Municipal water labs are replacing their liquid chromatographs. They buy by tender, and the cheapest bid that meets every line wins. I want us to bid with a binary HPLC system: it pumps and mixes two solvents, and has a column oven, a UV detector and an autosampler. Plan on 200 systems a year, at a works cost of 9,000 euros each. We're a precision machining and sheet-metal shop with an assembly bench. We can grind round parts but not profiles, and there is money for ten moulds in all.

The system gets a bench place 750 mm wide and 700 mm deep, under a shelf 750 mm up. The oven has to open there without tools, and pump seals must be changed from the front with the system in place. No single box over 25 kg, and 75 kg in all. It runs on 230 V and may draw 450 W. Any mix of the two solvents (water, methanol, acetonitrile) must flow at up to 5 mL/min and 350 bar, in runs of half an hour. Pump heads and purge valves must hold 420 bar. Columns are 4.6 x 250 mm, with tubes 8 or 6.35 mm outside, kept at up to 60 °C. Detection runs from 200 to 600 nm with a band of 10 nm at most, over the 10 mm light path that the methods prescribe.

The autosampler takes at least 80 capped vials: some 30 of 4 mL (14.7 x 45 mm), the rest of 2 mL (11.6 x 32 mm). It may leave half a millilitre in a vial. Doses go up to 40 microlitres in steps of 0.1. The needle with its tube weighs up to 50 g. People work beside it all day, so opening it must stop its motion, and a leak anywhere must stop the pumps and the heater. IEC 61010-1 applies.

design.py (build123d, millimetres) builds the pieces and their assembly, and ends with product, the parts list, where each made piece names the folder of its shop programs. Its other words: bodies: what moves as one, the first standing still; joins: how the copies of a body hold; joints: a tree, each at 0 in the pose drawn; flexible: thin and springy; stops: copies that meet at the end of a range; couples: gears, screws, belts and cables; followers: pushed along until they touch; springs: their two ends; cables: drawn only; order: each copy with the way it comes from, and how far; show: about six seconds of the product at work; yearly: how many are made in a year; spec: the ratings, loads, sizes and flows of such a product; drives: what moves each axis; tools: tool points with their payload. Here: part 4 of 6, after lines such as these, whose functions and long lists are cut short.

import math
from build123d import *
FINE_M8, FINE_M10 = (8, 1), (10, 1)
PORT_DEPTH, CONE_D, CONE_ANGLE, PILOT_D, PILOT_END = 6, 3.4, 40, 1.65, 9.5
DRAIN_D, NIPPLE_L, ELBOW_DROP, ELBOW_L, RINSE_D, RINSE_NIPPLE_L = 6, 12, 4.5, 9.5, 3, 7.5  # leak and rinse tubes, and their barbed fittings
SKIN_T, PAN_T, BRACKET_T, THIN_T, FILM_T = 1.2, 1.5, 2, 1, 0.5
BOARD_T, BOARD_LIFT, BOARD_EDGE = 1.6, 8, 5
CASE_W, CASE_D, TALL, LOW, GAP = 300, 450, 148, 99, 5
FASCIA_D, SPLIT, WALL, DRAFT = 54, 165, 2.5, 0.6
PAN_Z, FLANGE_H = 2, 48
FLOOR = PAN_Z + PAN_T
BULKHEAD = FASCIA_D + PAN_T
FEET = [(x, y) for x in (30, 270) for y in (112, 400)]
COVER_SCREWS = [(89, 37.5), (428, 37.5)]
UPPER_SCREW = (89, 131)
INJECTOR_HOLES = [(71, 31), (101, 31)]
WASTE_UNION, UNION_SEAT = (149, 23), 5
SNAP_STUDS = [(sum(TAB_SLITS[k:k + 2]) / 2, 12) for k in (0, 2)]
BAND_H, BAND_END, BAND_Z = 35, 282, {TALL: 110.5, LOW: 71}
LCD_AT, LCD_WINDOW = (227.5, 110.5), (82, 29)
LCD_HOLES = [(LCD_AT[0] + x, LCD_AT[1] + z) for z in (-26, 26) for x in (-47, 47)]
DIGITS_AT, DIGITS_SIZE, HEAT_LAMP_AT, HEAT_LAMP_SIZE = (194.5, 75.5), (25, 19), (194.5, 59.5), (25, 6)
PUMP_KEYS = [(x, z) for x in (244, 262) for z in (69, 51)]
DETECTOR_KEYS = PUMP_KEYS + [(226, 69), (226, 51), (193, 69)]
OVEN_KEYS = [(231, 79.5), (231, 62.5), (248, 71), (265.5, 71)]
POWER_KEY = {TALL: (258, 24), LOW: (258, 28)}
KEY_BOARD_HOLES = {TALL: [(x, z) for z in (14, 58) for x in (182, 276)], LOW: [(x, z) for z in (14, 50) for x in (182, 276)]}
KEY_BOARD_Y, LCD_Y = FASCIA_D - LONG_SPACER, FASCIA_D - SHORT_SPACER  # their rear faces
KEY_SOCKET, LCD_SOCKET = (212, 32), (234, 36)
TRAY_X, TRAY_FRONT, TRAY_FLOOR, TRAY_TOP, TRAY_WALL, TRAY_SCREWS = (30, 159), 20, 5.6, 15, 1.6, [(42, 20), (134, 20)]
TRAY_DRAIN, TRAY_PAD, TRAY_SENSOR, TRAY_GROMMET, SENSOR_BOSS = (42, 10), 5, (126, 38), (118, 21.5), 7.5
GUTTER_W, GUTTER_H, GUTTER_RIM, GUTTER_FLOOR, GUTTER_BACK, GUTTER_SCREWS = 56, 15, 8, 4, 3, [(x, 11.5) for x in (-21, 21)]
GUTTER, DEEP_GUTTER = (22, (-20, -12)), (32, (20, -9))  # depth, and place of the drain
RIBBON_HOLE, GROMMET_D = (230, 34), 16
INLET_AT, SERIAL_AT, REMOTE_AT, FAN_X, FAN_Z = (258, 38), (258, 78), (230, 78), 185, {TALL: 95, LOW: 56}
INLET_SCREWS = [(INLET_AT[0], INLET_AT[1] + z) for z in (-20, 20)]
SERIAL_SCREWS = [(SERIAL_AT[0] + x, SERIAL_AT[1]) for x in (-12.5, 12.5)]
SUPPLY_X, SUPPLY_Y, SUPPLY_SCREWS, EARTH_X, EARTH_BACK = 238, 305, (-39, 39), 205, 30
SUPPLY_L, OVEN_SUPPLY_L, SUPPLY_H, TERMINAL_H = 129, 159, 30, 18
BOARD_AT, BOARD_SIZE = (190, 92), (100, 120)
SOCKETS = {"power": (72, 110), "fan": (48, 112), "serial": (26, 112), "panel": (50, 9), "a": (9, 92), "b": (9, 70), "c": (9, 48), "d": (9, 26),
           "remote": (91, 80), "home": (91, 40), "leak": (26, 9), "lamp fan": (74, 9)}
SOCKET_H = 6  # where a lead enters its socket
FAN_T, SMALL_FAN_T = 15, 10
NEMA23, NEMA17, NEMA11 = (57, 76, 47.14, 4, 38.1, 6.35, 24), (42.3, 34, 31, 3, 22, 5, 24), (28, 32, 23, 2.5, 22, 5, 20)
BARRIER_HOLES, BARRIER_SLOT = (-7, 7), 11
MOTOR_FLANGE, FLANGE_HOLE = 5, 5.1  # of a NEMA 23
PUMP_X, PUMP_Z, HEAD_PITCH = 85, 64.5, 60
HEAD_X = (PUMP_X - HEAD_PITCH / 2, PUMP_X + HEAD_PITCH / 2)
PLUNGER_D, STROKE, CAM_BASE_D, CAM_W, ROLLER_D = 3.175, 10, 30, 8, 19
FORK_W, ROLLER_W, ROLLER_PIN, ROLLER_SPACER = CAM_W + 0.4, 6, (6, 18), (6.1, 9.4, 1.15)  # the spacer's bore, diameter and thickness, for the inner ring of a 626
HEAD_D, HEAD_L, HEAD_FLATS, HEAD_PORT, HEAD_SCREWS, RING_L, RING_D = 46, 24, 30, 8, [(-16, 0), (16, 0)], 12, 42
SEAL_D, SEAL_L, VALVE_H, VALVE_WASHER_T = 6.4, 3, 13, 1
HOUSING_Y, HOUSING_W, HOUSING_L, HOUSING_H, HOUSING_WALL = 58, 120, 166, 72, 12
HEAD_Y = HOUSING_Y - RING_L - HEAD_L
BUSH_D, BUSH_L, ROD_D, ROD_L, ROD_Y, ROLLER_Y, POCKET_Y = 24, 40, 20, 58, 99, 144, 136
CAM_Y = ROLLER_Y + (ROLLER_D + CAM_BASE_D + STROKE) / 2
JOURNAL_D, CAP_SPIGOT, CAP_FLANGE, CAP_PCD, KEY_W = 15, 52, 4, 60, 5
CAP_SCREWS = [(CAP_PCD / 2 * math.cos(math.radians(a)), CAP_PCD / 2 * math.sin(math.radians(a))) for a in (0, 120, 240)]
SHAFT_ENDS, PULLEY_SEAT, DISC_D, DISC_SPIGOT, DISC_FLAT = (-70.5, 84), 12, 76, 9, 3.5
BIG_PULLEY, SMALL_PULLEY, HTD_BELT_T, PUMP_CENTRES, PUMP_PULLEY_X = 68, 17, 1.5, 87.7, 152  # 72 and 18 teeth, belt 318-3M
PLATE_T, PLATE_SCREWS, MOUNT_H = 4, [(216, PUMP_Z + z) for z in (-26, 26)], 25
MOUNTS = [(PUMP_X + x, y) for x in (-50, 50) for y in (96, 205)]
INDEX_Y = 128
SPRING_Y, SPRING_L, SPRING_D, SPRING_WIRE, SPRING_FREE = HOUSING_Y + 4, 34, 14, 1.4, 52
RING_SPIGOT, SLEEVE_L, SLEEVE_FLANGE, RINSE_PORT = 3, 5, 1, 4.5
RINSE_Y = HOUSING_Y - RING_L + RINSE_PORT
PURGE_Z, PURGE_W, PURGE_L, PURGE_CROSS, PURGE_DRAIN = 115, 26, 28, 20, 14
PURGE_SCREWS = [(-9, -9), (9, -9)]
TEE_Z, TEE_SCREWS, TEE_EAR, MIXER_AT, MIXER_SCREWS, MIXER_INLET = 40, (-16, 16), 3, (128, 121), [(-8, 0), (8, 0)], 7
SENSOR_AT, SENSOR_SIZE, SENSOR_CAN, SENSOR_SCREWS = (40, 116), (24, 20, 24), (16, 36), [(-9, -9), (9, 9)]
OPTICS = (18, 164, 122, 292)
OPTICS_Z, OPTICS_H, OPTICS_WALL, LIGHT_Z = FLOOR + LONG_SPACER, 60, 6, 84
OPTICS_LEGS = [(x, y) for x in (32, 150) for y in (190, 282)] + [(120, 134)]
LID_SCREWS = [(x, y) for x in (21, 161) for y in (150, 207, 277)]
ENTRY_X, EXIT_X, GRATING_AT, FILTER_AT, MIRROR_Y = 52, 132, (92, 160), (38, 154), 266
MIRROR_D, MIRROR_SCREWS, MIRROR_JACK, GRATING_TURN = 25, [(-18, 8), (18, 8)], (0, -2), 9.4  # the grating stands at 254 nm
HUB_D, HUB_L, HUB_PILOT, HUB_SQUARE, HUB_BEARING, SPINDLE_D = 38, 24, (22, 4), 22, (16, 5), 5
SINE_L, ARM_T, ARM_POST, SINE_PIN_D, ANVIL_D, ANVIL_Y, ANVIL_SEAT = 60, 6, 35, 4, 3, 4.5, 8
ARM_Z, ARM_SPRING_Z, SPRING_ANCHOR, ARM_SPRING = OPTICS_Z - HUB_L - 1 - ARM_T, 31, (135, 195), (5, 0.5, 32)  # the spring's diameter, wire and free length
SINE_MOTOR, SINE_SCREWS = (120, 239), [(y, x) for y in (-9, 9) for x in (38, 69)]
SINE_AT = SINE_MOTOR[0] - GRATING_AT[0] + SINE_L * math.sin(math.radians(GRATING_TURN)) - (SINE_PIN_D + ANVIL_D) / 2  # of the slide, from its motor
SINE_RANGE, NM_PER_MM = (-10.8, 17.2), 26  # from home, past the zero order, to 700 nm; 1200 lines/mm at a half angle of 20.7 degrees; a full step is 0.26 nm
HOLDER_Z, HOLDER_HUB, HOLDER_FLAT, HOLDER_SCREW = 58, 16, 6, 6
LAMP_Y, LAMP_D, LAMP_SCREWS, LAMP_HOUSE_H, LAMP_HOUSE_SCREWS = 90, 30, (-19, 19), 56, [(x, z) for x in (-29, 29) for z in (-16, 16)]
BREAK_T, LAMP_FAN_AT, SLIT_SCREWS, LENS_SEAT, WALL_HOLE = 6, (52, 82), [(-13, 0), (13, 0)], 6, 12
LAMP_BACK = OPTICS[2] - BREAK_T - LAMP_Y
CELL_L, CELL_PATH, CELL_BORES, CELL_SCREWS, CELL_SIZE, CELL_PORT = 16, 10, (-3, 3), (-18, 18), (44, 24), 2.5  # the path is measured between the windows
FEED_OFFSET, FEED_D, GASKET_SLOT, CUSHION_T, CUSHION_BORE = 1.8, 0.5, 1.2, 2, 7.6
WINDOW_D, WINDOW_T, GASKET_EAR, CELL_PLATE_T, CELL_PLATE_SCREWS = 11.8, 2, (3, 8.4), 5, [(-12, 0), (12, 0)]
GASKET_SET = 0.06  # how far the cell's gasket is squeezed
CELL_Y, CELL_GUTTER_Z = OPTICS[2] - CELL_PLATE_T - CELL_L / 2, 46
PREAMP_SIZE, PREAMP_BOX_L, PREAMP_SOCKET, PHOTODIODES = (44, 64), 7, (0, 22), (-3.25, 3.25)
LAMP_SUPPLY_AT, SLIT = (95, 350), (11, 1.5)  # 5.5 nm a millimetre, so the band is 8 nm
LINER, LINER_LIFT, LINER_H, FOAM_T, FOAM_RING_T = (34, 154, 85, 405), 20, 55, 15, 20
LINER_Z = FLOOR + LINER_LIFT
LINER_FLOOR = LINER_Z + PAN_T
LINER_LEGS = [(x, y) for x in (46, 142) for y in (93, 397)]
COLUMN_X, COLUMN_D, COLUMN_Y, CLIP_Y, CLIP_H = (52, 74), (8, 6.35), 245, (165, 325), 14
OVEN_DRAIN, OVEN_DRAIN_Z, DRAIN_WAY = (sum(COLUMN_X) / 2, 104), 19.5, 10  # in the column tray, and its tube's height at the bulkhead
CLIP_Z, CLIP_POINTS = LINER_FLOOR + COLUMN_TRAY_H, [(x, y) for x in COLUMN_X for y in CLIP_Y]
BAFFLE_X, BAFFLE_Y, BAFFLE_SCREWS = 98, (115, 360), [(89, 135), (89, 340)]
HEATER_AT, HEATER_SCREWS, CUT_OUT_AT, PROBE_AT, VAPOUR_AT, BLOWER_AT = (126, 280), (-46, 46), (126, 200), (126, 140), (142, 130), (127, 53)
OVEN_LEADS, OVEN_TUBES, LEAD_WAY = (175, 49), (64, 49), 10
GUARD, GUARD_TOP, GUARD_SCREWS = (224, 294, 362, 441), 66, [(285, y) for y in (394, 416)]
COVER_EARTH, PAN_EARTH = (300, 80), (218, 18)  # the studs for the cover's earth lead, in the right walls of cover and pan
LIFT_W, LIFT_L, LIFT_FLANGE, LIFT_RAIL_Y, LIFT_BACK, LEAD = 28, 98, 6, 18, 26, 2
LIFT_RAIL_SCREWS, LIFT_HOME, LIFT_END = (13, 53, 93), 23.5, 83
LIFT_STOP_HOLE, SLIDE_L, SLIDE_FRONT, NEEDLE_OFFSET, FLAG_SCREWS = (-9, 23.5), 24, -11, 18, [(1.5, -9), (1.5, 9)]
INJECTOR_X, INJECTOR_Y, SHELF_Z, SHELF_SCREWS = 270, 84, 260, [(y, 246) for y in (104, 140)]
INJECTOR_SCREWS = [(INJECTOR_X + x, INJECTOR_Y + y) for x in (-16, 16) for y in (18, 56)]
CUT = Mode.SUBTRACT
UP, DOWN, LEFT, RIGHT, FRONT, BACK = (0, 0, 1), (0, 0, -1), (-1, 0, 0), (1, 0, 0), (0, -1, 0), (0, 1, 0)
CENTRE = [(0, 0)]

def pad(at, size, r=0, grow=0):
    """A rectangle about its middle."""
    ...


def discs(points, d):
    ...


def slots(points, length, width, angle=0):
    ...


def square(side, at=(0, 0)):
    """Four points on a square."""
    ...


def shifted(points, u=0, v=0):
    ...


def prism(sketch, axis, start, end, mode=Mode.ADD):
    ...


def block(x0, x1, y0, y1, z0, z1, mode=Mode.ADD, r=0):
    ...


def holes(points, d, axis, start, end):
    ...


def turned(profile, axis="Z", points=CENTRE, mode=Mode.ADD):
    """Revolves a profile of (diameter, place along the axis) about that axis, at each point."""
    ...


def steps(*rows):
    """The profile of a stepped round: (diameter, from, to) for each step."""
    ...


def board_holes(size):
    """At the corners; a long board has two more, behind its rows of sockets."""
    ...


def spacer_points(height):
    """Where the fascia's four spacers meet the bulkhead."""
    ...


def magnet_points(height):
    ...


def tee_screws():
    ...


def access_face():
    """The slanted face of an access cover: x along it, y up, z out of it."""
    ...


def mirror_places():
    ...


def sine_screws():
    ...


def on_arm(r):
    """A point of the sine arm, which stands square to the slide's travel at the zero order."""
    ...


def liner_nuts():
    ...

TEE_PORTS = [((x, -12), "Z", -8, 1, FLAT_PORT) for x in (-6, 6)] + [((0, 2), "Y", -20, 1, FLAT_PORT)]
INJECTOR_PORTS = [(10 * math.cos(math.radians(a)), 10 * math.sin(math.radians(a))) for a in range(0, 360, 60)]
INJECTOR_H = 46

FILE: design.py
def injection_valve():
    """Stator, body and geared actuator, along y; y = 0 is the actuator's front."""
    with BuildPart() as p:
        prism(pad((0, 0), (42, INJECTOR_H), 3), "Y", 0, 66)
        turned(steps((30, -26, 0)), "Y")
        prism(discs(INJECTOR_PORTS, 6.5), "Y", -33, -26)
        holes(INJECTOR_PORTS, 1.7, "Y", -33, -20)
        turned(steps((24.1, -20, -14), (8.1, -14, 30)), "Y", mode=CUT)
        holes(shifted(INJECTOR_SCREWS, -INJECTOR_X, -INJECTOR_Y), 3, "Z", -INJECTOR_H / 2, 6 - INJECTOR_H / 2)
    return p.part


def injection_rotor():
    with BuildPart() as p:
        turned(steps((24, -19.95, -14.05), (8, -14.05, 29.9)), "Y")
        for (u0, v0), (u1, v1) in zip(INJECTOR_PORTS[::2], INJECTOR_PORTS[1::2]):
            prism(slots([((u0 + u1) / 2, (v0 + v1) / 2)], 11, 1, math.degrees(math.atan2(v1 - v0, u1 - u0))), "Y", -20, -19.4, CUT)
    return p.part


def shaft_key():
    with BuildPart() as p:
        prism(slots(CENTRE, 16, KEY_W, 90), "X", JOURNAL_D / 2 - 3, JOURNAL_D / 2 + 2)
    return p.part


def led():
    with BuildPart() as p:
        turned([(0, 0), (5.8, 0), (5.8, 1), (5, 1), (5, 8.6, 2.45), (0, 8.6)])
        block(-1.5, 1.5, -0.25, 0.25, -4, 0)
    return p.part


# ================================================================ where each copy goes, and in what order
PLACES, BODIES, JOINS, JOINTS, STOPS, COUPLES, FOLLOWERS, SPRINGS, DRIVES, CABLES = {}, {"frame": []}, [], [], [], [], [], [], [], []
FAR = 700
HERE = Location()
M3, M4 = "Screw M3x6", "Screw M4x8"
BLACK, GREY, RED, EARTH, WHITE, STEEL, PTFE = "black rubber", "grey plastic", "#b03020 plastic", "#5a9a30 plastic", "#f4f4f8 plastic", "stainless steel", "#d9cdb8 plastic"


def spot(at, z=UP, x=None, y=None):
    x = Vector(y).cross(Vector(z)) if y else x or (BACK if abs(z[0]) == 1 else RIGHT)
    return Location(Plane(at, x, z))


def spots(way, at, points):
    """Places on a wall that looks along way, at the wall's coordinate."""
    k = [abs(v) for v in way].index(1)
    return [spot((*p[:k], at, *p[k:]), way) for p in points]


def against(way):
    return tuple(-v for v in way)


def turned_way(angle):
    return math.cos(math.radians(angle)), math.sin(math.radians(angle)), 0


class Bench:
    """A group that is built aside. Places and ways are given from its own origin."""

    def __init__(self, name, origin, body="frame"):
        self.name, self.origin, self.body, self.steps = name, origin, body, []

    def aside(self, name, place=HERE, body=None):
        return Bench(f"{self.name} {name}", self.origin * place, body or self.body)

    def point(self, at):
        return [round(v, 3) for v in (self.origin * Pos(*at)).position]

    def way(self, way):
        return [round(a - b, 4) for a, b in zip((self.origin * Pos(*way)).position, self.origin.position)]

    def copy(self, piece, place, body):
        PLACES.setdefault(piece, []).append(self.origin * place)
        name = f"{piece}-{len(PLACES[piece])}"
        BODIES.setdefault(body or self.body, []).append(name)
        return name

    def step(self, names, way=UP, travel=FAR, path=None, in_place=None, **more):
        how = {"in_place": in_place} if in_place else {"path": [self.way(move) for move in path]} if path else {"from": self.way(way), "travel": travel}
        self.steps.append({"put": names, **(how if any("put" in step for step in self.steps) else {}), **more})

    def put(self, piece, *places, body=None, join=None, **how):
        names = [self.copy(piece, place, body) for place in places or [HERE]]
        JOINS.extend([name, *join] for name in names if join)
        self.step(names, **how)
        return names[0] if len(names) == 1 else names

    def unit(self, place, *parts, **how):
        """The parts of one bought unit, each (piece, body), or (piece, body, shift)."""
        names = [self.copy(part[0], place * (part[2] if part[2:] else HERE), part[1]) for part in parts]
        self.step(names, **how)
        return names

    def screws(self, piece, way, at, points, travel=None, body=None):
        return self.put(piece, *spots(way, at, points), way=way, travel=travel or int(piece.rpartition("x")[2]) + 6, body=body)

    def nuts(self, sheet, way, at, points, size=3):
        """Clinch nuts, pressed into the face of a sheet that looks along way."""
        self.put(f"Clinch nut M{size}", *spots(way, at, points), way=way, travel=12, join=(sheet, "press"))

    def take(self, group, **how):
        self.steps.append({"group": group.name, "steps": group.steps})
        self.step(["@" + group.name], **how)

    def joint(self, name, kind, on, at, axis, span=None, **more):
        JOINTS.append({"name": name, "type": kind, "on": on, "moves": name, "at": self.point(at), "axis": self.way(axis), **({"range": list(span)} if span else {}), **more})

    def cable(self, d, finish, *through):
        CABLES.append({"d": d, "finish": finish, "through": [[p[2] if p[2:] else self.body, self.point(p[0]), self.way(p[1])] for p in through]})

    def barrier(self, at, face, fork):
        """A light barrier on a face, with its fork pointing one way."""
        place = spot(at, face, y=fork)
        self.put("Light barrier", place, way=face, travel=25)
        self.put("Screw M3x8", *[place * Pos(x, 0, 3) for x in BARRIER_HOLES], way=face, travel=25)

    def leak_sensor(self, boss, toward):
        """It hangs from a boss, with its tip 0.5 above the tray's floor. Gives the point where its lead leaves."""
        place = spot((*boss[:2], boss[2] + 1), DOWN, y=toward)
        self.put("Leak sensor", place)
        self.screws(M3, UP, boss[2] + 1, [boss[:2]])
        return tuple((place * Pos(0, 10, 0)).position), UP

    def pulley(self, piece, screw, place, way, flat, body):
        """A pulley with its set screw on the shaft's flat."""
        name = self.put(piece, place, way=way, travel=30, body=body)
        length = int(screw.rpartition("x")[2])
        out = (place * Pos(1, 0, 0)).position - place.position
        self.put(screw, place * spot((flat + length, 0, 3), RIGHT), way=tuple(out), travel=14, body=body)
        return name


def fit_rear_wall(b, pan, floor, back, fan_z, board_at, board_size, foot, feet):
    under, inner = floor - PAN_T, back - PAN_T
    b.put("Standoff M3x8", *spots(UP, under, shifted(board_holes(board_size), *board_at)), way=DOWN, travel=20, join=(pan, "press"))
    b.put("Earth stud", Pos(EARTH_X, back - EARTH_BACK, under), way=DOWN, travel=20, join=(pan, "press"))
    b.nuts(pan, UP, floor, feet)
    b.nuts(pan, FRONT, inner, INLET_SCREWS)
    b.put(foot, *spots(UP, under, feet), way=DOWN, travel=20)
    b.screws(M3, DOWN, under - 2, feet)
    b.put("Ring lug", Pos(EARTH_X, back - EARTH_BACK, floor) * Rot(0, 0, -90))
    b.put("Lock washer M4", Pos(EARTH_X, back - EARTH_BACK, floor + 0.8))
    b.put("Nut M4", Pos(EARTH_X, back - EARTH_BACK, floor + 1.3))
    b.put("Mains inlet", *spots(BACK, back, [INLET_AT]), way=BACK)
    b.screws("Screw M3x8", BACK, back + 3, INLET_SCREWS)
    b.put("Serial socket", *spots(BACK, back, [SERIAL_AT]), way=BACK)
    b.put("Jack post", *spots(BACK, back + 1, SERIAL_SCREWS), way=BACK, travel=12)
    b.put("Jack nut", *spots(FRONT, inner, SERIAL_SCREWS), way=FRONT, travel=12)
    b.put("Fan", *spots(FRONT, inner, [(FAN_X, fan_z)]))
    b.put("Fan guard", *spots(BACK, back, [(FAN_X, fan_z)]), way=BACK)
    b.screws("Screw M4x25", BACK, back + 1.5, square(50, (FAN_X, fan_z)))
    b.put("Nut M4", *spots(FRONT, inner - FAN_T, square(50, (FAN_X, fan_z))), way=FRONT, travel=12)


def fit_remote_socket(b, back):
    b.put("Remote socket", *spots(BACK, back - PAN_T, [REMOTE_AT]), way=FRONT, travel=12)
    b.put("Thin nut M6", *spots(BACK, back, [REMOTE_AT]), way=BACK, travel=12)


def fit_electrics(b, floor, back, fan_z, piece, supply_y, length, board, board_at, board_size, sockets):
    """Supply, board and their leads. Gives the point on top of each of the board's sockets."""
    top = floor - PAN_T + BOARD_LIFT
    b.put(piece, Pos(SUPPLY_X, supply_y, floor))
    b.screws(M3, DOWN, floor - PAN_T, [(SUPPLY_X, supply_y + y) for y in SUPPLY_SCREWS])
    b.put(board, Pos(*board_at, top))
    b.screws(M3, UP, top + BOARD_T, shifted(board_holes(board_size), *board_at))
    plug = {name: (board_at[0] + x, board_at[1] + y, top + BOARD_T + SOCKET_H) for name, (x, y) in sockets.items()}
    terminals, tabs = supply_y + length / 2 - 7, back - 24
    for k, finish in enumerate(("#6a4020 plastic", "#2850a0 plastic", EARTH)):
        b.cable(2, finish, ((INLET_AT[0] - 9 + 9 * k, tabs, INLET_AT[1] + 8), FRONT), ((INLET_AT[0] - 9 + 9 * k, terminals, floor + TERMINAL_H), DOWN))
    b.cable(2, EARTH, ((INLET_AT[0] - 23.5, tabs + 8, INLET_AT[1]), LEFT), ((EARTH_X + 25, back - EARTH_BACK + 8, floor + 12), (0, -0.5, -1)), ((EARTH_X + 15, back - EARTH_BACK, floor + 2), LEFT))
    px, py, pz = plug["power"]
    b.cable(4, RED, ((SUPPLY_X - 25, terminals, floor + TERMINAL_H), UP), (((SUPPLY_X - 25 + px) / 2, (terminals + py) / 2, floor + 62), (px - SUPPLY_X + 25, py - terminals, 0)), (plug["power"], DOWN))
    b.cable(2.5, BLACK, ((FAN_X + 26, back - PAN_T - FAN_T, fan_z + 14), FRONT), (plug["fan"], DOWN))
    b.cable(3, GREY, ((SERIAL_AT[0], back - 8, SERIAL_AT[1]), FRONT), (plug["serial"], DOWN))
    b.cable(2.5, GREY, ((REMOTE_AT[0], back - PAN_T - 14, REMOTE_AT[1]), FRONT), (plug["remote"], DOWN))
    return plug


def fit_fascia(b, kind, height, keys):
    g, tall, face = b.aside("fascia"), height == TALL, KEY_BOARD_Y - BOARD_T
    shell = g.put("Fascia" if tall else "Oven fascia")
    g.put("Insert M3", *spots(BACK, face, KEY_BOARD_HOLES[height]), *spots(BACK, LCD_Y - BOARD_T, LCD_HOLES * tall), way=BACK, join=(shell, "press"))
    g.put("Display band" if tall else "Oven band", way=FRONT, join=(shell, "glue"))
    g.put(f"{kind} key film", way=FRONT, join=(shell, "glue"))
    g.put("Key" if tall else "Light key", *spots(FRONT, face, keys), way=BACK)
    g.put("Power key", *spots(FRONT, face, [POWER_KEY[height]]), way=BACK)
    if tall:
        g.put(f"{kind} key board", spot((0, KEY_BOARD_Y, 0), FRONT), way=BACK)
        g.put("LCD", Pos(LCD_AT[0], 0, LCD_AT[1]), way=BACK)
        g.put(M3, *spots(BACK, KEY_BOARD_Y, KEY_BOARD_HOLES[TALL][2:]), *spots(BACK, LCD_Y, LCD_HOLES[:2]), way=BACK)
        g.put("Short spacer", *spots(BACK, LCD_Y, LCD_HOLES[2:]), way=BACK)
        g.cable(3, GREY, ((LCD_AT[0], LCD_Y + 6, LCD_AT[1] - 22), BACK), ((LCD_AT[0] + 5, LCD_Y + 24, 66), DOWN), ((LCD_SOCKET[0], KEY_BOARD_Y + SOCKET_H, LCD_SOCKET[1]), FRONT))
    else:
        panel = g.aside("board")
        board = panel.put("Oven key board", spot((0, KEY_BOARD_Y, 0), FRONT))
        panel.put("Digits", *spots(FRONT, face, [DIGITS_AT]), way=FRONT, join=(board, "solder"))
        panel.put("Heat lamp", *spots(FRONT, face, [HEAT_LAMP_AT]), way=FRONT, join=(board, "solder"))
        g.take(panel, way=BACK)
    g.put("Long spacer", *spots(BACK, KEY_BOARD_Y, KEY_BOARD_HOLES[height][:2 if tall else 4]), way=BACK)
    b.take(g, way=FRONT)
    b.screws(M3, BACK, BULKHEAD, spacer_points(height))


def fit_drip_tray(b, plug):
    b.put("Small grommet", *spots(BACK, FASCIA_D, [TRAY_GROMMET]), way=BACK, travel=20)
    g, boss, (x, z) = b.aside("tray"), (*TRAY_SENSOR, TRAY_FLOOR + SENSOR_BOSS), TRAY_GROMMET
    tray = g.put("Drip tray")
    g.put("Insert M3", Pos(*boss), join=(tray, "press"))
    lead = g.leak_sensor(boss, RIGHT)
    g.put("Drain nipple", *spots(LEFT, TRAY_X[0], [TRAY_DRAIN]), way=LEFT)
    b.take(g, way=FRONT)
    b.screws(M3, FRONT, FASCIA_D - TRAY_WALL, TRAY_SCREWS)
    b.cable(2, GREY, lead, ((x + 8, 39, z + 1), LEFT), ((x, FASCIA_D - 3, z), BACK), ((x, BULKHEAD + 3, z), BACK), ((x + 12, 66, z), RIGHT), ((170, 66, 22), RIGHT), ((205, 88, 36), (1, 1, 0)), (plug["leak"], DOWN))
    b.cable(DRAIN_D, PTFE, ((TRAY_X[0] - NIPPLE_L, *TRAY_DRAIN), LEFT), ((1, *TRAY_DRAIN), LEFT))  # to the waste bottle


def earth_point(b, sheet, outside, t, at, barrel):
    """A stud in a right wall, with a lug of the oven cover's earth lead; barrel is the way in which the lead leaves."""
    b.put("Earth stud", spot((outside, *at), LEFT), way=RIGHT, travel=20, join=(sheet, "press"))
    place = spot((outside - t, *at), LEFT, y=barrel)
    for piece, rise in (("Ring lug", 0), ("Lock washer M4", 0.8), ("Nut M4", 1.3)):
        b.put(piece, place * Pos(0, 0, rise), way=LEFT, travel=12)


def open_case(name, kind, level, height, cover_screws, keys, supply_piece="Supply", supply_length=SUPPLY_L):
    """A stacked module up to its own works."""
    b = Bench(name, Pos(-CASE_W, 0, GAP + level * (TALL + GAP)))
    pan = b.put(f"{kind} pan")
    for way, x in ((RIGHT, SKIN_T + PAN_T), (LEFT, CASE_W - SKIN_T - PAN_T)) if cover_screws else ():
        b.nuts(pan, way, x, cover_screws, 4)
    if kind == "Pump":
        b.nuts(pan, LEFT, CASE_W - SKIN_T - PAN_T, INJECTOR_HOLES)  # for the bracket of a hand injector
        b.nuts(pan, BACK, BULKHEAD, tee_screws())
    if kind == "Oven":
        earth_point(b, pan, CASE_W - SKIN_T, PAN_T, PAN_EARTH, UP)
    b.nuts(pan, BACK, BULKHEAD, TRAY_SCREWS)
    b.put("Grommet", *spots(BACK, FASCIA_D, [RIBBON_HOLE]), way=BACK, travel=20)
    fit_rear_wall(b, pan, FLOOR, CASE_D, FAN_Z[height], BOARD_AT, BOARD_SIZE, "Foot", FEET)
    fit_fascia(b, kind, height, keys)
    plug = fit_electrics(b, FLOOR, CASE_D, FAN_Z[height], supply_piece, SUPPLY_Y, supply_length, f"{kind} board", BOARD_AT, BOARD_SIZE, SOCKETS)
    b.cable(4, GREY, ((KEY_SOCKET[0], KEY_BOARD_Y + SOCKET_H, KEY_SOCKET[1]), BACK), ((RIBBON_HOLE[0], FASCIA_D, RIBBON_HOLE[1]), BACK), ((RIBBON_HOLE[0] + 6, 84, 46), (0.2, 1, 0.1)), (plug["panel"], DOWN))
    fit_drip_tray(b, plug)
    return b, pan, plug


def close_case(b, pan, height, cover_piece, cover_screws):
    fit_remote_socket(b, CASE_D)
    if cover_screws:
        cover = b.put(cover_piece)
        b.put("Lock washer M4", *spots(LEFT, 0, cover_screws), way=LEFT, travel=12)  # their teeth earth the cover through its coat
        b.screws(M4, LEFT, -0.5, cover_screws)
        b.screws(M4, RIGHT, CASE_W, cover_screws)
    else:
        g = b.aside("cover")
        cover = g.put(cover_piece, join=(pan, "rests"))
        for way, x in ((LEFT, 0), (RIGHT, CASE_W)):
            JOINS.extend([stud, pan, "snap"] for stud in g.put("Snap stud", *spots(against(way), x, SNAP_STUDS), way=way, travel=12, join=(cover, "press")))
        earth_point(g, cover, CASE_W, SKIN_T, COVER_EARTH, FRONT)
        b.take(g)
    g = b.aside("access cover")
    shell = g.put("Access cover" if height == TALL else "Oven access cover")
    g.put("Access band", Location(access_face()) * Pos(0, BAND_Z[height], 0), way=FRONT, join=(shell, "glue"))
    magnets = g.put("Magnet", *spots(FRONT, FASCIA_D, magnet_points(height)), way=BACK, join=(shell, "glue"))
    JOINS.extend([magnet, pan, "magnet"] for magnet in magnets)
    b.take(g, way=FRONT)
    return cover


def pump_drive(b, name):
    """Housing, camshaft, motor and belt. Gives the two cams."""
    shaft, motor = f"{name} camshaft", f"{name} rotor"
    g = b.aside("drive")
    housing = g.put("Drive housing", Pos(PUMP_X, HOUSING_Y, PUMP_Z))
    g.put("Guide bush", *spots(BACK, POCKET_Y - BUSH_L, [(x, PUMP_Z) for x in HEAD_X]), way=FRONT, join=(housing, "press"))
    on_axis = lambda x, way=RIGHT: spot((PUMP_X + x, CAM_Y, PUMP_Z), way, BACK)
    collar, wall, outside = (HEAD_PITCH - CAM_W) / 2, HOUSING_W / 2 - HOUSING_WALL, HOUSING_W / 2
    c, cams = g.aside("camshaft", body=shaft), []
    camshaft = c.put("Camshaft", on_axis(0))
    for side, way, key_way, turn in ((-1, LEFT, FRONT, Rot(0, 0, 180)), (1, RIGHT, BACK, HERE)):  # the cams are half a turn apart
        c.put("Shaft key", on_axis(side * (collar + 9)) * turn, way=key_way, join=(camshaft, "press"))
        cams.append(c.put("Cam", on_axis((side * HEAD_PITCH - CAM_W) / 2) * turn, way=way))
        c.put("Cam spacer", on_axis(side * (collar + CAM_W), way) * turn, way=way)
    g.take(c, way=RIGHT)
    for side, way in ((-1, LEFT), (1, RIGHT)):
        inner, _ = g.unit(on_axis(side * wall, way), ("Shaft bearing inner", shaft), ("Shaft bearing outer", None), way=way)
        g.put("Bearing cap", on_axis(side * outside, against(way)), way=way)
        g.screws("Cap screw M4x10", way, PUMP_X + side * (outside + CAP_FLANGE), shifted(CAP_SCREWS, CAM_Y, PUMP_Z))
        JOINS.append([inner, camshaft, "press"])
    g.barrier((PUMP_X - outside, INDEX_Y, PUMP_Z), LEFT, BACK)
    g.put("Index disc", on_axis(SHAFT_ENDS[0], LEFT), path=[(-1.2, 0, 0), (0, FAR, 0)], body=shaft)
    g.put("Washer M4", on_axis(SHAFT_ENDS[0] - THIN_T, LEFT), way=LEFT, body=shaft)
    g.screws(M4, LEFT, PUMP_X + SHAFT_ENDS[0] - THIN_T - 1, [(CAM_Y, PUMP_Z)], body=shaft)
    big = g.pulley("Camshaft pulley", "Set screw M4x6", on_axis(PUMP_PULLEY_X - PUMP_X), RIGHT, PULLEY_SEAT / 2 - 1, shaft)
    face, motor_y = PUMP_X + outside, CAM_Y + PUMP_CENTRES
    g.put("Motor plate", spot((face, motor_y, PUMP_Z), RIGHT), way=BACK)
    g.screws("Cap screw M4x10", RIGHT, face + PLATE_T, PLATE_SCREWS)
    stator, turning = g.unit(spot((face, motor_y, PUMP_Z), RIGHT), ("Pump stator", None), ("Pump rotor", motor), way=LEFT)
    bolts = square(NEMA23[2], (motor_y, PUMP_Z))
    g.screws("Cap screw M4x16", LEFT, face - MOTOR_FLANGE, bolts)
    g.put("Plain washer M4", *spots(RIGHT, face + PLATE_T, bolts), way=RIGHT, travel=12)
    g.put("Nut M4", *spots(RIGHT, face + PLATE_T + 0.8, bolts), way=RIGHT, travel=12)
    small = g.pulley("Motor pulley", "Set screw M3x4", spot((PUMP_PULLEY_X, motor_y, PUMP_Z), RIGHT), RIGHT, NEMA23[5] / 2 - 0.5, motor)
    band = g.put("Pump belt", on_axis(PUMP_PULLEY_X + 12 - PUMP_X), in_place="wound")  # laid over the flanges with the motor slid in; its teeth are left off
    g.put("Rubber mount", *spots(UP, FLOOR, MOUNTS), way=DOWN)
    b.take(g)
    b.screws(M4, DOWN, PAN_Z, MOUNTS)
    b.joint(shaft, "hinge", "frame", (PUMP_X, CAM_Y, PUMP_Z), RIGHT)
    b.joint(motor, "hinge", "frame", (face, motor_y, PUMP_Z), RIGHT)
    COUPLES.append({"follows": motor, "drive": shaft, "between": [small, big], "belt": band})
    DRIVES.append({"joint": shaft, "by": [stator, turning], "rated": 4.8, "peak": 7.2, "speed": 380})
    return cams


def pump_head(b, name, x, cam):
    roller = f"{name} roller"
    along = lambda y: spot((x, y, PUMP_Z), BACK)
    g = b.aside(name, body=name)
    rod = g.put("Push rod", along(ROD_Y))
    on_pin = lambda at, way=RIGHT: spot((x + at, ROLLER_Y, PUMP_Z), way)
    ring_at = FORK_W / 2 - ROLLER_SPACER[2] - ROLLER_W
    inner, outer = g.unit(on_pin(ring_at), ("Roller inner", None), ("Roller outer", roller), way=BACK)
    g.put("Roller spacer", on_pin(ring_at + ROLLER_W), on_pin(ring_at, LEFT), way=BACK)
    # The fork lies with its right cheek on the anvil. A guide pin lines up roller and spacers, and the oiled pin pushes it out.
    pin = g.put("Roller pin", on_pin(-ROLLER_PIN[1] / 2), way=LEFT, join=(rod, "press"))
    JOINS.append([inner, pin, "press"])
    b.take(g, way=FRONT)
    b.put("Plunger", along(ROD_Y), way=FRONT, body=name)
    spring = b.put("Plunger spring", along(SPRING_Y), way=FRONT)
    g = b.aside(f"{name} ring")
    g.put("Rinse ring", along(HOUSING_Y - RING_L))
    g.put("Backup ring", along(HOUSING_Y - RING_L - 2), way=FRONT)
    for way in (UP, DOWN):
        g.put("Rinse nipple", spot((x, RINSE_Y, PUMP_Z + way[2] * HEAD_FLATS / 2), way), way=way)
    g.put("Plunger seal", along(SPRING_Y - SLEEVE_FLANGE - SLEEVE_L - SEAL_L), way=BACK)
    g.put("Guide sleeve", along(SPRING_Y - SLEEVE_FLANGE - SLEEVE_L), way=BACK)
    b.take(g, way=FRONT)
    g = b.aside(f"{name} head")
    g.put("Pump head", along(HEAD_Y))
    g.put("Plunger seal", along(HEAD_Y + HEAD_L - 2 - SEAL_L), way=BACK)
    for valve, fitting, way in (("Outlet valve", "Steel fitting", UP), ("Inlet valve", "PEEK fitting", DOWN)):
        g.put("Valve washer", spot((x, HEAD_Y + HEAD_PORT, PUMP_Z + way[2] * (HEAD_FLATS / 2 - PORT_DEPTH - VALVE_WASHER_T)), way), way=way)
        g.put(valve, spot((x, HEAD_Y + HEAD_PORT, PUMP_Z + way[2] * HEAD_FLATS / 2), way), way=way)
        g.put(fitting, spot((x, HEAD_Y + HEAD_PORT, PUMP_Z + way[2] * (HEAD_FLATS / 2 + VALVE_H)), way), way=way)
    b.take(g, way=FRONT)
    b.screws("Cap screw M5x40", FRONT, HEAD_Y + 5, shifted(HEAD_SCREWS, x, PUMP_Z))
    b.joint(name, "slide", "frame", (x, ROD_Y, PUMP_Z), BACK, (-STROKE / 2, STROKE / 2))
    b.joint(roller, "hinge", name, (x, ROLLER_Y, PUMP_Z), RIGHT)
    FOLLOWERS.append({"joint": name, "between": [outer, cam], "toward": 1})
    SPRINGS.append({"copy": spring, "from": ["frame", b.point((x, SPRING_Y, PUMP_Z))], "to": [name, b.point((x, SPRING_Y + SPRING_L, PUMP_Z))]})
    side, y, reach = math.copysign(1, x - PUMP_X), HEAD_Y + HEAD_PORT, HEAD_FLATS / 2 + VALVE_H
    b.cable(1.6, STEEL, ((x, y, PUMP_Z + reach + 7), UP), ((PUMP_X + side * (PURGE_W / 2 + 7), FASCIA_D - PURGE_L + PURGE_CROSS, PURGE_Z), (-side, 0, 0)))
    b.cable(2, PTFE, ((x, y, PUMP_Z - reach - 8), DOWN), ((PUMP_X + side * 18, y + 6, 16), (-2 * side, 1, 0)), ((PUMP_X + side * 6, FASCIA_D - 12, TEE_Z - 16), UP))


def sensor_outlet():
    return SENSOR_AT[0], FASCIA_D - SENSOR_SIZE[1] - 7, SENSOR_AT[1]

def pump(name, level, mixer):
    b, pan, plug = open_case(name, "Pump", level, TALL, COVER_SCREWS, PUMP_KEYS)
    g = b.aside("tee", Pos(PUMP_X, FASCIA_D, TEE_Z))
    g.put("Inlet tee")
    g.put("PEEK fitting", *spots(DOWN, -8, [port[0] for port in TEE_PORTS[:2]]), way=DOWN)
    g.put("PEEK fitting", *spots(FRONT, -20, [TEE_PORTS[2][0]]), way=FRONT)
    b.take(g, way=FRONT)
    b.screws(M3, FRONT, FASCIA_D - TEE_EAR, tee_screws())
    for x, side, cam in zip(HEAD_X, ("left", "right"), pump_drive(b, name)):
        pump_head(b, f"{name} {side} plunger", x, cam)
    g, w, purge = b.aside("purge valve", Pos(PUMP_X, FASCIA_D - PURGE_L, PURGE_Z)), PURGE_W / 2, f"{name} purge"
    g.put("Purge body")
    g.put("Plunger seal", spot((0, 9 + SEAL_L, 0), FRONT), way=FRONT)
    n = g.aside("needle", spot((0, 0, 0), BACK), purge)
    n.put("Purge tip", join=(n.put("Purge needle"), "press"))
    g.take(n, way=FRONT)
    for at, way in (((-w, PURGE_CROSS, 0), LEFT), ((w, PURGE_CROSS, 0), RIGHT), ((0, PURGE_CROSS, w), UP), ((0, PURGE_DRAIN, -w), DOWN)):
        g.put("Steel fitting", spot(at, way), way=way)
    g.joint(purge, "screw", "frame", (0, 0, 0), FRONT, (0, 360), pitch=FINE_M8[1])  # one turn opens it; with the access cover off it also screws right out
    b.take(g, way=FRONT)
    b.screws(M3, BACK, BULKHEAD, shifted(PURGE_SCREWS, PUMP_X, PURGE_Z))
    g, (_, deep, high) = b.aside("transducer", Pos(SENSOR_AT[0], FASCIA_D, SENSOR_AT[1])), SENSOR_SIZE
    g.put("Pressure sensor")
    for at, way in (((0, -deep / 2, high / 2), UP), ((0, -deep, 0), FRONT)):
        g.put("Steel fitting", spot(at, way), way=way)
    b.take(g, way=FRONT)
    b.screws(M3, BACK, BULKHEAD, shifted(SENSOR_SCREWS, *SENSOR_AT), SENSOR_CAN[1] + 10)
    b.cable(1.6, STEEL, ((PUMP_X, FASCIA_D - PURGE_L + PURGE_CROSS, PURGE_Z + w + 7), UP), ((PUMP_X - 8, 46, 142), LEFT), ((SENSOR_AT[0] + 8, 44, 142), LEFT), ((SENSOR_AT[0], FASCIA_D - deep / 2, SENSOR_AT[1] + high / 2 + 7), DOWN))
    if mixer:
        g = b.aside("mixer", Pos(MIXER_AT[0], FASCIA_D, MIXER_AT[1]))
        g.put("Mixer")
        for at, way in (((0, -22, 0), FRONT), ((MIXER_INLET, -11, -8), DOWN), ((-MIXER_INLET, -11, 8), UP)):
            g.put("Steel fitting", spot(at, way), way=way)
        b.take(g, way=FRONT)
        b.screws(M3, BACK, BULKHEAD, shifted(MIXER_SCREWS, *MIXER_AT))
        b.cable(1.6, STEEL, (sensor_outlet(), FRONT), ((SENSOR_AT[0] + 6, 20.5, 120), (1, 0, 0.7)), ((70, 23, 139), (1, 0.25, 0.4)), ((MIXER_AT[0] - MIXER_INLET - 8, 41, 143), (1, 0.3, 0)),
                ((MIXER_AT[0] - MIXER_INLET, FASCIA_D - 11, MIXER_AT[1] + 15), DOWN))
    # The solvent, purge and rinse lines leave at the left, for bottles that are not part of the product. The rinse liquid runs up through the left ring and down through the right.
    b.cable(2, PTFE, ((PUMP_X, FASCIA_D - 28, TEE_Z + 2), FRONT), ((PUMP_X - 9, 18.5, 42), LEFT), ((42, 20.5, 42), LEFT), ((20, 38, 42), (-1, 1, 0)), ((1, 50, 42), LEFT))
    b.cable(1.6, PTFE, ((PUMP_X, FASCIA_D - PURGE_L + PURGE_DRAIN, PURGE_Z - w - 7), DOWN), ((PUMP_X - 12, 41, 86), LEFT), ((40, 41, 84), LEFT), ((22, 42, 64), (-0.6, 0.2, -1)), ((1, 50, 53), LEFT))
    (left, right), reach = HEAD_X, HEAD_FLATS / 2 + RINSE_NIPPLE_L
    b.cable(RINSE_D, PTFE, ((1, 50, 37.5), RIGHT), ((25, 44.5, 36), RIGHT), ((left - 9, RINSE_Y, 33.5), RIGHT), ((left, RINSE_Y, PUMP_Z - reach), UP))
    b.cable(RINSE_D, PTFE, ((left, RINSE_Y, PUMP_Z + reach), UP), ((left + 10, RINSE_Y, 97), RIGHT), ((right - 10, RINSE_Y, 97), RIGHT), ((right, RINSE_Y, PUMP_Z + reach), DOWN))
    b.cable(RINSE_D, PTFE, ((right, RINSE_Y, PUMP_Z - reach), DOWN), ((right - 12, RINSE_Y, 28.5), LEFT), ((left, RINSE_Y, 28.5), LEFT), ((25, 44.5, 31.5), LEFT), ((1, 50, 33), LEFT))
    face, motor_y = PUMP_X + HOUSING_W / 2, CAM_Y + PUMP_CENTRES
    b.cable(4, BLACK, ((face - NEMA23[1] + 3, motor_y, PUMP_Z + NEMA23[0] / 2 + 4), UP), ((120, 225, 124), (1, -0.6, 0)), ((190, 190, 105), (0.5, -0.2, -1)), (plug["a"], DOWN))
    b.cable(3, GREY, ((SENSOR_AT[0], FASCIA_D + SENSOR_CAN[1], SENSOR_AT[1]), BACK), ((70, 112, 115), RIGHT), ((150, 118, 115), RIGHT), ((196, 118, 80), DOWN), (plug["d"], DOWN))
    b.cable(2.5, GREY, ((PUMP_X - HOUSING_W / 2 - 12, INDEX_Y - 3.5, PUMP_Z), FRONT), ((13, 110, 100), UP), ((60, 135, 128), RIGHT), ((170, 140, 122), (1, 0, -0.4)), (plug["c"], DOWN))
    return b, close_case(b, pan, TALL, "Pump cover", COVER_SCREWS)


def fit_holder(m, name, at, turn):
    """The holder on top of a 5 mm shaft. Gives it, and the place of its face."""
    place = Pos(*at, 0) * Rot(0, 0, turn)
    holder = m.put("Optic holder", place * Pos(0, 0, HOLDER_Z), body=name)
    m.put("Set screw M3x8", place * spot((SPINDLE_D / 2 + 7.5, 0, HOLDER_Z + HOLDER_SCREW), RIGHT), way=turned_way(turn), body=name)
    return holder, place * Pos(0, -HOLDER_FLAT, LIGHT_Z)


def filter_drive(g):
    """A stepper under the floor of the optical housing swings the order filter."""
    name, m = "filter", g.aside("filter")
    stator, turning = m.unit(Pos(*FILTER_AT, OPTICS_Z), ("Filter stator", None), ("Filter rotor", name, Rot(0, 0, 90)))
    holder, face = fit_holder(m, name, FILTER_AT, 90)
    g.take(m, way=DOWN)
    g.screws("Cap screw M2.5x10", UP, OPTICS_Z + OPTICS_WALL, square(NEMA11[2], FILTER_AT))
    g.put("Order filter", face * spot((6, 0, 0), BACK), body=name, join=(holder, "glue"))
    g.joint(name, "hinge", "frame", (*FILTER_AT, LIGHT_Z), UP, (-90, 0))
    DRIVES.append({"joint": name, "by": [stator, turning], "rated": 0.04, "peak": 0.06, "speed": 300})


def sine_drive(g):
    """Under the optical housing, a lead-screw slide pushes the arm on the grating's shaft, and a spring keeps the two in touch."""
    name, drive, on_shaft = "grating", "wavelength", Pos(*GRATING_AT, ARM_Z) * Rot(0, 0, GRATING_TURN)
    m = g.aside(name)
    hub = m.put("Grating hub", Pos(*GRATING_AT, OPTICS_Z))
    # The upper bearing is pressed onto the shaft by its inner ring, and then into the hub by its outer ring.
    # The lower one is pressed by both rings at once, with hub and shaft on a stepped anvil; so no force passes through the balls.
    s, rings = m.aside("shaft"), (("Hub bearing inner", name), ("Hub bearing outer", None))
    shaft = s.put("Grating shaft", on_shaft, body=name)
    upper = s.unit(spot((*GRATING_AT, OPTICS_Z + HUB_PILOT[1]), DOWN), *rings, way=DOWN)
    m.take(s)
    lower = m.unit(spot((*GRATING_AT, OPTICS_Z - HUB_L), UP), *rings, way=DOWN)
    JOINS.extend(join for inner, outer in (upper, lower) for join in ([inner, shaft, "press"], [outer, hub, "press"]))
    a, (d, _, _) = m.aside("arm", on_shaft, name), ARM_SPRING
    arm = a.put("Sine arm")
    pin = a.put("Arm pin", Pos(0, SINE_L, 0), join=(arm, "press"))
    a.put("Nut M3", Pos(0, ARM_POST, ARM_T))
    a.screws("Cap screw M3x16", UP, ARM_SPRING_Z + d / 2 - ARM_Z, [(0, ARM_POST)])
    m.take(a, way=DOWN)
    m.put("Set screw M3x4", on_shaft * spot((SPINDLE_D / 2 + 3.5, 0, ARM_T / 2), RIGHT), way=turned_way(GRATING_TURN), body=name)
    holder, face = fit_holder(m, name, GRATING_AT, GRATING_TURN)
    g.take(m, way=DOWN)
    g.screws("Cap screw M3x12", UP, OPTICS_Z + OPTICS_WALL, square(HUB_SQUARE, GRATING_AT))
    g.put("Grating", face * spot((0, 0, 0), BACK), body=name, join=(holder, "glue"))
    s = lift(g, drive, spot((*SINE_MOTOR, OPTICS_Z - LIFT_BACK), LEFT, FRONT), "Sine slide", SINE_AT, SINE_RANGE, LIFT_HOME)
    anvil = s.put("Anvil pin", spot((12 - ANVIL_SEAT, ANVIL_Y, SINE_AT), RIGHT), way=RIGHT, body=drive, join=(s.slide, "press"))
    fit_lift_stop(s, (LIFT_STOP_HOLE[0], LIFT_END))
    g.take(s, path=[(0, 15, 0), (0, 0, -FAR)])
    g.screws("Cap screw M3x12", UP, OPTICS_Z + OPTICS_WALL, sine_screws())
    g.put("Nut M3", *spots(DOWN, OPTICS_Z, [SPRING_ANCHOR]), way=DOWN)
    g.screws("Cap screw M3x25", DOWN, ARM_SPRING_Z - d / 2, [SPRING_ANCHOR])
    post, anchor = Vector(*on_arm(ARM_POST), ARM_SPRING_Z), Vector(*SPRING_ANCHOR, ARM_SPRING_Z)
    along = (post - anchor).normalized()
    spring = g.put("Arm spring", spot(anchor + 1.5 * along, along, UP), path=[(0, -10, 0), (0, 0, -FAR)])
    SPRINGS.append({"copy": spring, "from": ["frame", g.point(anchor + 1.5 * along)], "to": [name, g.point(post - 1.5 * along)]})
    g.joint(name, "hinge", "frame", (*GRATING_AT, LIGHT_Z), UP, [round(math.degrees(math.asin(math.sin(math.radians(GRATING_TURN)) + end / SINE_L)) - GRATING_TURN, 1) for end in SINE_RANGE])
    FOLLOWERS.append({"joint": name, "between": [pin, anvil], "toward": -1})


def fit_gutter(b, kind, place, outlet):
    """Gives the point where its drain tube starts; outlet is the way of an elbow's barb, or DOWN for a straight nipple."""
    g, (_, drain) = b.aside(kind.lower(), place), {"Gutter": GUTTER, "Deep gutter": DEEP_GUTTER}[kind]
    g.put(kind)
    g.put(*(("Drain nipple", spot((*drain, 0), DOWN)) if outlet == DOWN else ("Drain elbow", spot((*drain, 0), DOWN, y=outlet))), way=DOWN)
    out = tuple((place * Pos(*FRONT)).position - place.position)
    b.take(g, way=out)
    b.put("Screw M3x8", *[place * at for at in spots(FRONT, -GUTTER_BACK, GUTTER_SCREWS)], way=out, travel=14)
    end = Vector(*drain, -NIPPLE_L) if outlet == DOWN else Vector(*drain, -ELBOW_DROP) + Vector(outlet) * ELBOW_L
    return tuple((place * Pos(end)).position), outlet


def cell_port(side):
    """Where a capillary enters the sample bore's fitting: the inlet at -1, the outlet at 1."""
    return (EXIT_X + side * (CELL_SIZE[1] / 2 + 7), CELL_Y + side * CELL_PORT, LIGHT_Z - CELL_BORES[0])


def detector(level):
    cover_screws = COVER_SCREWS + [UPPER_SCREW]
    b, pan, plug = open_case("detector", "Detector", level, TALL, cover_screws, DETECTOR_KEYS)
    g, front = b.aside("optics"), OPTICS[2]
    g.put("Optical housing", Pos(0, 0, OPTICS_Z))
    sine_drive(g)
    filter_drive(g)
    for k, place in enumerate(mirror_places()):
        m = g.aside(f"mirror {k + 1}", place)
        mount = m.put("Mirror mount")
        m.put("Mirror", spot((0, 0, LIGHT_Z - OPTICS_Z - OPTICS_WALL), BACK), way=FRONT, join=(mount, "glue"))
        m.put("Set screw M3x8", Pos(*MIRROR_JACK, 8), way=DOWN, travel=14)
        g.take(m)
        g.put("Cap screw M3x10", *[place * Pos(*at, 5) for at in MIRROR_SCREWS])
    m = g.aside("lamp house", Pos(ENTRY_X, LAMP_Y, LIGHT_Z))
    house = m.put("Lamp house")
    m.put("Lens", spot((0, LAMP_BACK - LENS_SEAT, 0), BACK), way=BACK, join=(house, "glue"))
    m.put("Lamp", Pos(0, 0, LAMP_HOUSE_H / 2))
    m.screws("Screw M3x8", UP, LAMP_HOUSE_H / 2 + 3, [(x, 0) for x in LAMP_SCREWS])
    g.put("Slit plate", Pos(ENTRY_X, front - FILM_T, LIGHT_Z), way=FRONT)
    g.screws(M3, FRONT, front - FILM_T, shifted(SLIT_SCREWS, ENTRY_X, LIGHT_Z))
    g.put("Heat break", Pos(ENTRY_X, front - BREAK_T, LIGHT_Z), way=FRONT)
    g.take(m, way=FRONT)
    g.screws("Cap screw M3x16", FRONT, front - BREAK_T - 5, shifted(LAMP_HOUSE_SCREWS, ENTRY_X, LIGHT_Z))
    drain = fit_gutter(g, "Deep gutter", Pos(EXIT_X, front, CELL_GUTTER_Z), FRONT)
    m = g.aside("cell", Pos(EXIT_X, CELL_Y, LIGHT_Z) * Rot(0, 90, 0))
    m.put("Flow cell")
    for side, way, up in ((-1, FRONT, DOWN), (1, BACK, UP)):
        for piece, depth in (("Cell gasket", GASKET_SET - FILM_T), ("Cell window", 0), ("Window cushion", WINDOW_T), ("Disc spring", WINDOW_T + CUSHION_T), ("Window plate", (CELL_L - CELL_PATH) / 2)):
            m.put(piece, spot((0, side * (CELL_PATH / 2 + depth), 0), way), way=way)
        m.screws("Cap screw M3x8", way, side * (CELL_L / 2 + CELL_PLATE_T - 3), CELL_PLATE_SCREWS)
        m.put("Steel fitting", spot((CELL_BORES[0], side * CELL_PORT, side * CELL_SIZE[1] / 2), up), way=up)
    g.take(m, way=FRONT)
    box = front - CELL_L - 2 * CELL_PLATE_T
    lid = box - PREAMP_BOX_L - BOARD_T
    g.put("Preamp box", spot((EXIT_X, box, LIGHT_Z), FRONT, DOWN), way=FRONT)
    g.put("Preamp board", spot((EXIT_X, lid, LIGHT_Z), BACK, UP), way=FRONT)
    g.screws("Cap screw M3x40", FRONT, lid, [(EXIT_X, LIGHT_Z + z) for z in CELL_SCREWS])
    g.put("Optical lid", Pos(0, 0, OPTICS_Z + OPTICS_H))
    g.screws(M3, UP, OPTICS_Z + OPTICS_H + BRACKET_T, LID_SCREWS)
    g.put("Long spacer", *spots(DOWN, OPTICS_Z, OPTICS_LEGS), way=DOWN)
    b.put("Lamp fan", Pos(*LAMP_FAN_AT, FLOOR))  # it blows room air up the lamp house, and the rear fan draws it off over the lid
    b.screws("Screw M3x16", DOWN, PAN_Z, square(32, LAMP_FAN_AT))
    b.put("Nut M3", *spots(UP, FLOOR + SMALL_FAN_T, square(32, LAMP_FAN_AT)))
    b.take(g)
    b.put("Lamp supply", Pos(*LAMP_SUPPLY_AT, FLOOR) * Rot(0, 0, -90))
    b.screws(M3, DOWN, PAN_Z, OPTICS_LEGS + [(LAMP_SUPPLY_AT[0] + x, LAMP_SUPPLY_AT[1]) for x in SUPPLY_SCREWS])
    b.put("Bulkhead union", *spots(RIGHT, CASE_W - SKIN_T, [WASTE_UNION]), way=RIGHT)
    b.put("Thin nut M6", *spots(LEFT, CASE_W - SKIN_T - PAN_T, [WASTE_UNION]), way=LEFT, travel=12)
    # The waste line is one length from the cell to the outside of the case, and is led round the board's front.
    b.cable(1.6, PTFE, (cell_port(1), RIGHT), ((185, 98, 92), (1, -0.7, 0)), ((225, 76, 80), (1, 0, -0.3)), ((278, 80, 60), (1, 0.4, -0.3)), ((293, 108, 48), (0, 1, -0.4)), ((283, 140, 27), (0, 1, -0.5)),
            ((CASE_W - SKIN_T - 9, *WASTE_UNION), RIGHT), ((CASE_W - SKIN_T + UNION_SEAT, *WASTE_UNION), RIGHT))
    b.cable(DRAIN_D, PTFE, drain, ((135, 58, 35), (0, -1, -0.1)), ((134, 45, 18), DOWN))
    b.cable(3, BLACK, ((SINE_MOTOR[0] + NEMA11[1], SINE_MOTOR[1], OPTICS_Z - LIFT_BACK + NEMA11[0] / 2 + 2), RIGHT), ((184, 215, 46), (0.6, -1, 0)), (plug["a"], DOWN))
    b.cable(2, GREY, ((SINE_MOTOR[0] - LIFT_HOME, SINE_MOTOR[1] + LIFT_W / 2 + BARRIER_SLOT + 6, OPTICS_Z - 4), BACK), ((125, 272, 36), (1, -0.3, 0)), ((180, 258, 44), (1, -0.4, 0.2)), ((262, 190, 52), (0.6, -1, 0)), (plug["home"], DOWN))
    for u, finish in ((-0.7, RED), (0.7, BLACK)):
        b.cable(1.2, finish, ((LAMP_FAN_AT[0] + 20, LAMP_FAN_AT[1] + u, FLOOR + 5), RIGHT), ((170, 82 + u, 12), RIGHT), ((240, 82 + u, 24), (1, 0, 0.5)), ((258 - u, 92 + u, 34), (1, 1, 0)),
                ((plug["lamp fan"][0] - 1.8 * u, *plug["lamp fan"][1:]), DOWN))
    b.cable(3, BLACK, ((FILTER_AT[0], FILTER_AT[1] + NEMA11[0] / 2 + 4, OPTICS_Z - NEMA11[1] + 3), BACK), ((52, 188, 9), (1, 0.6, 0)), ((100, 198, 8), RIGHT), ((165, 202, 16), (1, -0.2, 0.6)),
            ((184, 172, 46), (0.4, -1, 0)), (plug["b"], DOWN))
    b.cable(3, GREY, ((EXIT_X + PREAMP_SOCKET[1], lid - SOCKET_H, LIGHT_Z), FRONT), ((170, 67, 83), RIGHT), ((194, 104, 62), (0.2, 0.5, -1)), (plug["d"], DOWN))
    terminals = (LAMP_SUPPLY_AT[0] + 58, LAMP_SUPPLY_AT[1], FLOOR + TERMINAL_H)
    b.cable(4, WHITE, ((ENTRY_X, LAMP_Y, LIGHT_Z + LAMP_HOUSE_H / 2 + 8), UP), ((ENTRY_X + 6, LAMP_Y + 24, 138), BACK), ((140, 300, 124), (0.3, 1, -0.4)), ((terminals[0], terminals[1] - 12, terminals[2]), DOWN))
    b.cable(4, RED, ((terminals[0], terminals[1] + 12, terminals[2]), UP), ((182, 320, 78), FRONT), ((204, 175, 78), FRONT), (plug["c"], DOWN))
    return b, close_case(b, pan, TALL, "Detector cover", cover_screws)


def oven(level):
    b, pan, plug = open_case("oven", "Oven", level, LOW, [], OVEN_KEYS, "Oven supply", OVEN_SUPPLY_L)
    g = b.aside("guard")
    g.nuts(g.put("Mains guard"), UP, FLOOR + PAN_T, GUARD_SCREWS)
    b.take(g)
    b.screws(M3, DOWN, PAN_Z, GUARD_SCREWS)
    below = b.put("Foam floor", Pos(0, 0, FLOOR), join=(pan, "glue"))
    b.put("Liner spacer", *spots(UP, FLOOR, LINER_LEGS))
    b.screws("Screw M3x8", DOWN, PAN_Z, LINER_LEGS)
    layer = [Pos(0, 0, FLOOR + FOAM_T + k * FOAM_RING_T) for k in range(3)]
    below = b.put("Open foam ring", layer[0], join=(below, "glue"))
    b.put("Foam corner", layer[1], join=(below, "glue"))
    below = b.put("Foam side", layer[1], join=(below, "glue"))
    b.put("Foam ring", layer[2], join=(below, "glue"))
    g = b.aside("liner")
    liner = g.put("Oven liner")
    g.nuts(liner, DOWN, LINER_Z, liner_nuts())
    g.put("Column tray", Pos(0, 0, LINER_FLOOR))
    clips = g.put("Column clip", *spots(UP, CLIP_Z, CLIP_POINTS[:2]))
    g.put("Slim column clip", *spots(UP, CLIP_Z, CLIP_POINTS[2:]))
    g.screws("Screw M3x16", UP, CLIP_Z + 3, CLIP_POINTS)
    g.put("Drain elbow", spot((*OVEN_DRAIN, LINER_FLOOR), DOWN, y=FRONT), way=DOWN)
    b.take(g)
    b.screws("Screw M3x8", UP, LINER_FLOOR, LINER_LEGS)
    b.put("Grommet", *spots(RIGHT, LINER[1] - PAN_T, [OVEN_LEADS]), way=LEFT, travel=20)
    g = b.aside("baffle")
    g.put("Oven baffle")
    g.put("Blower", *spots(BACK, BAFFLE_Y[1], [BLOWER_AT]), way=BACK)
    g.screws("Screw M3x16", FRONT, BAFFLE_Y[1] - PAN_T, square(32, BLOWER_AT))
    g.put("Nut M3", *spots(BACK, BAFFLE_Y[1] + SMALL_FAN_T, square(32, BLOWER_AT)), way=BACK)
    b.take(g)
    b.screws(M3, UP, LINER_FLOOR + PAN_T, BAFFLE_SCREWS)
    for piece, at in (("Heater", HEATER_AT), ("Cut-out", CUT_OUT_AT), ("Probe", PROBE_AT), ("Vapour sensor", VAPOUR_AT)):
        b.put(piece, Pos(*at, LINER_FLOOR))
    b.screws("Screw M3x8", UP, LINER_FLOOR + 3, [(HEATER_AT[0], HEATER_AT[1] + y) for y in HEATER_SCREWS])
    b.screws(M3, UP, LINER_FLOOR + 1, [CUT_OUT_AT, PROBE_AT, VAPOUR_AT])
    tube = b.put("Column", spot((COLUMN_X[0], COLUMN_Y, CLIP_Z + CLIP_H), BACK))
    JOINS.extend([tube, clip, "clamp"] for clip in clips)
    g = b.aside("lid")
    lid = g.put("Oven lid", Pos(0, 0, LINER_Z + LINER_H))
    g.put("Foam slab", Pos(0, 0, LINER_Z + LINER_H + PAN_T), join=(lid, "glue"))
    JOINS.append([lid, liner, "rests"])
    b.take(g)
    x, y = OVEN_DRAIN
    b.cable(DRAIN_D, PTFE, ((x, y - ELBOW_L, LINER_FLOOR - ELBOW_DROP), FRONT), ((x, FASCIA_D, OVEN_DRAIN_Z), FRONT), ((x, FASCIA_D - 12, TRAY_TOP + 1.5), (0, -1, -0.5)))
    (y, z), wall = OVEN_LEADS, LINER[1]
    out = lambda dy, dz: [((wall - 5, y + dy, z + dz), RIGHT), ((wall + FOAM_T + 2, y + dy, z + dz), RIGHT)]
    b.cable(2.5, RED, ((HEATER_AT[0] + 12, HEATER_AT[1] - 38, LINER_FLOOR + 5.5), FRONT), ((CUT_OUT_AT[0] + 8, CUT_OUT_AT[1] + 13, LINER_FLOOR + 5), (-1, -1, 0)))
    b.cable(2.5, RED, ((CUT_OUT_AT[0], CUT_OUT_AT[1] + 13, LINER_FLOOR + 10), UP), ((128, 190, z), FRONT), *out(3, 0), (plug["a"], DOWN))
    b.cable(2.5, BLACK, ((HEATER_AT[0] - 12, HEATER_AT[1] - 38, LINER_FLOOR + 5.5), FRONT), ((110, 200, z - 6), FRONT), *out(0, -3), ((plug["a"][0], plug["a"][1] - 4, plug["a"][2]), DOWN))
    b.cable(2.5, BLACK, ((BLOWER_AT[0] + 16, BAFFLE_Y[1] + 10, BLOWER_AT[1] + 8), BACK), ((wall - 14, BAFFLE_Y[1] + 26, 72), LEFT), ((84, BAFFLE_Y[1] + 10, 72), FRONT), ((84, 122, 66), FRONT), ((100, 100, 62), RIGHT),
            ((125, 150, 56), (0.3, 1, 0)), *out(0, 3), (plug["b"], DOWN))
    b.cable(2, WHITE, ((PROBE_AT[0], PROBE_AT[1] + 8, LINER_FLOOR + 14), UP), ((130, 162, z), (0.5, 1, 0)), *out(-3, 0), (plug["c"], DOWN))
    b.cable(2, GREY, ((VAPOUR_AT[0], VAPOUR_AT[1] + 9.5, LINER_FLOOR + 12), UP), ((138, 160, z - 3), (-0.2, 1, 0)), *out(0, 0), (plug["d"], DOWN))
    # The cover's earth lead is long enough to lay the cover aside; its loop stands along the right wall.
    side, (near, low), (far, high) = CASE_W - SKIN_T, PAN_EARTH, COVER_EARTH
    b.cable(2, EARTH, ((side - PAN_T - 2, near, low + 15), UP), ((side - 4, near - 28, high - 24), FRONT), ((side - 4, 100, high - 24), FRONT), ((side - 4, 88, high - 12), UP), ((side - 4, 100, high), BACK),
            ((side - 2, far - 15, high), BACK))
    return b, close_case(b, pan, LOW, "Oven cover", [])
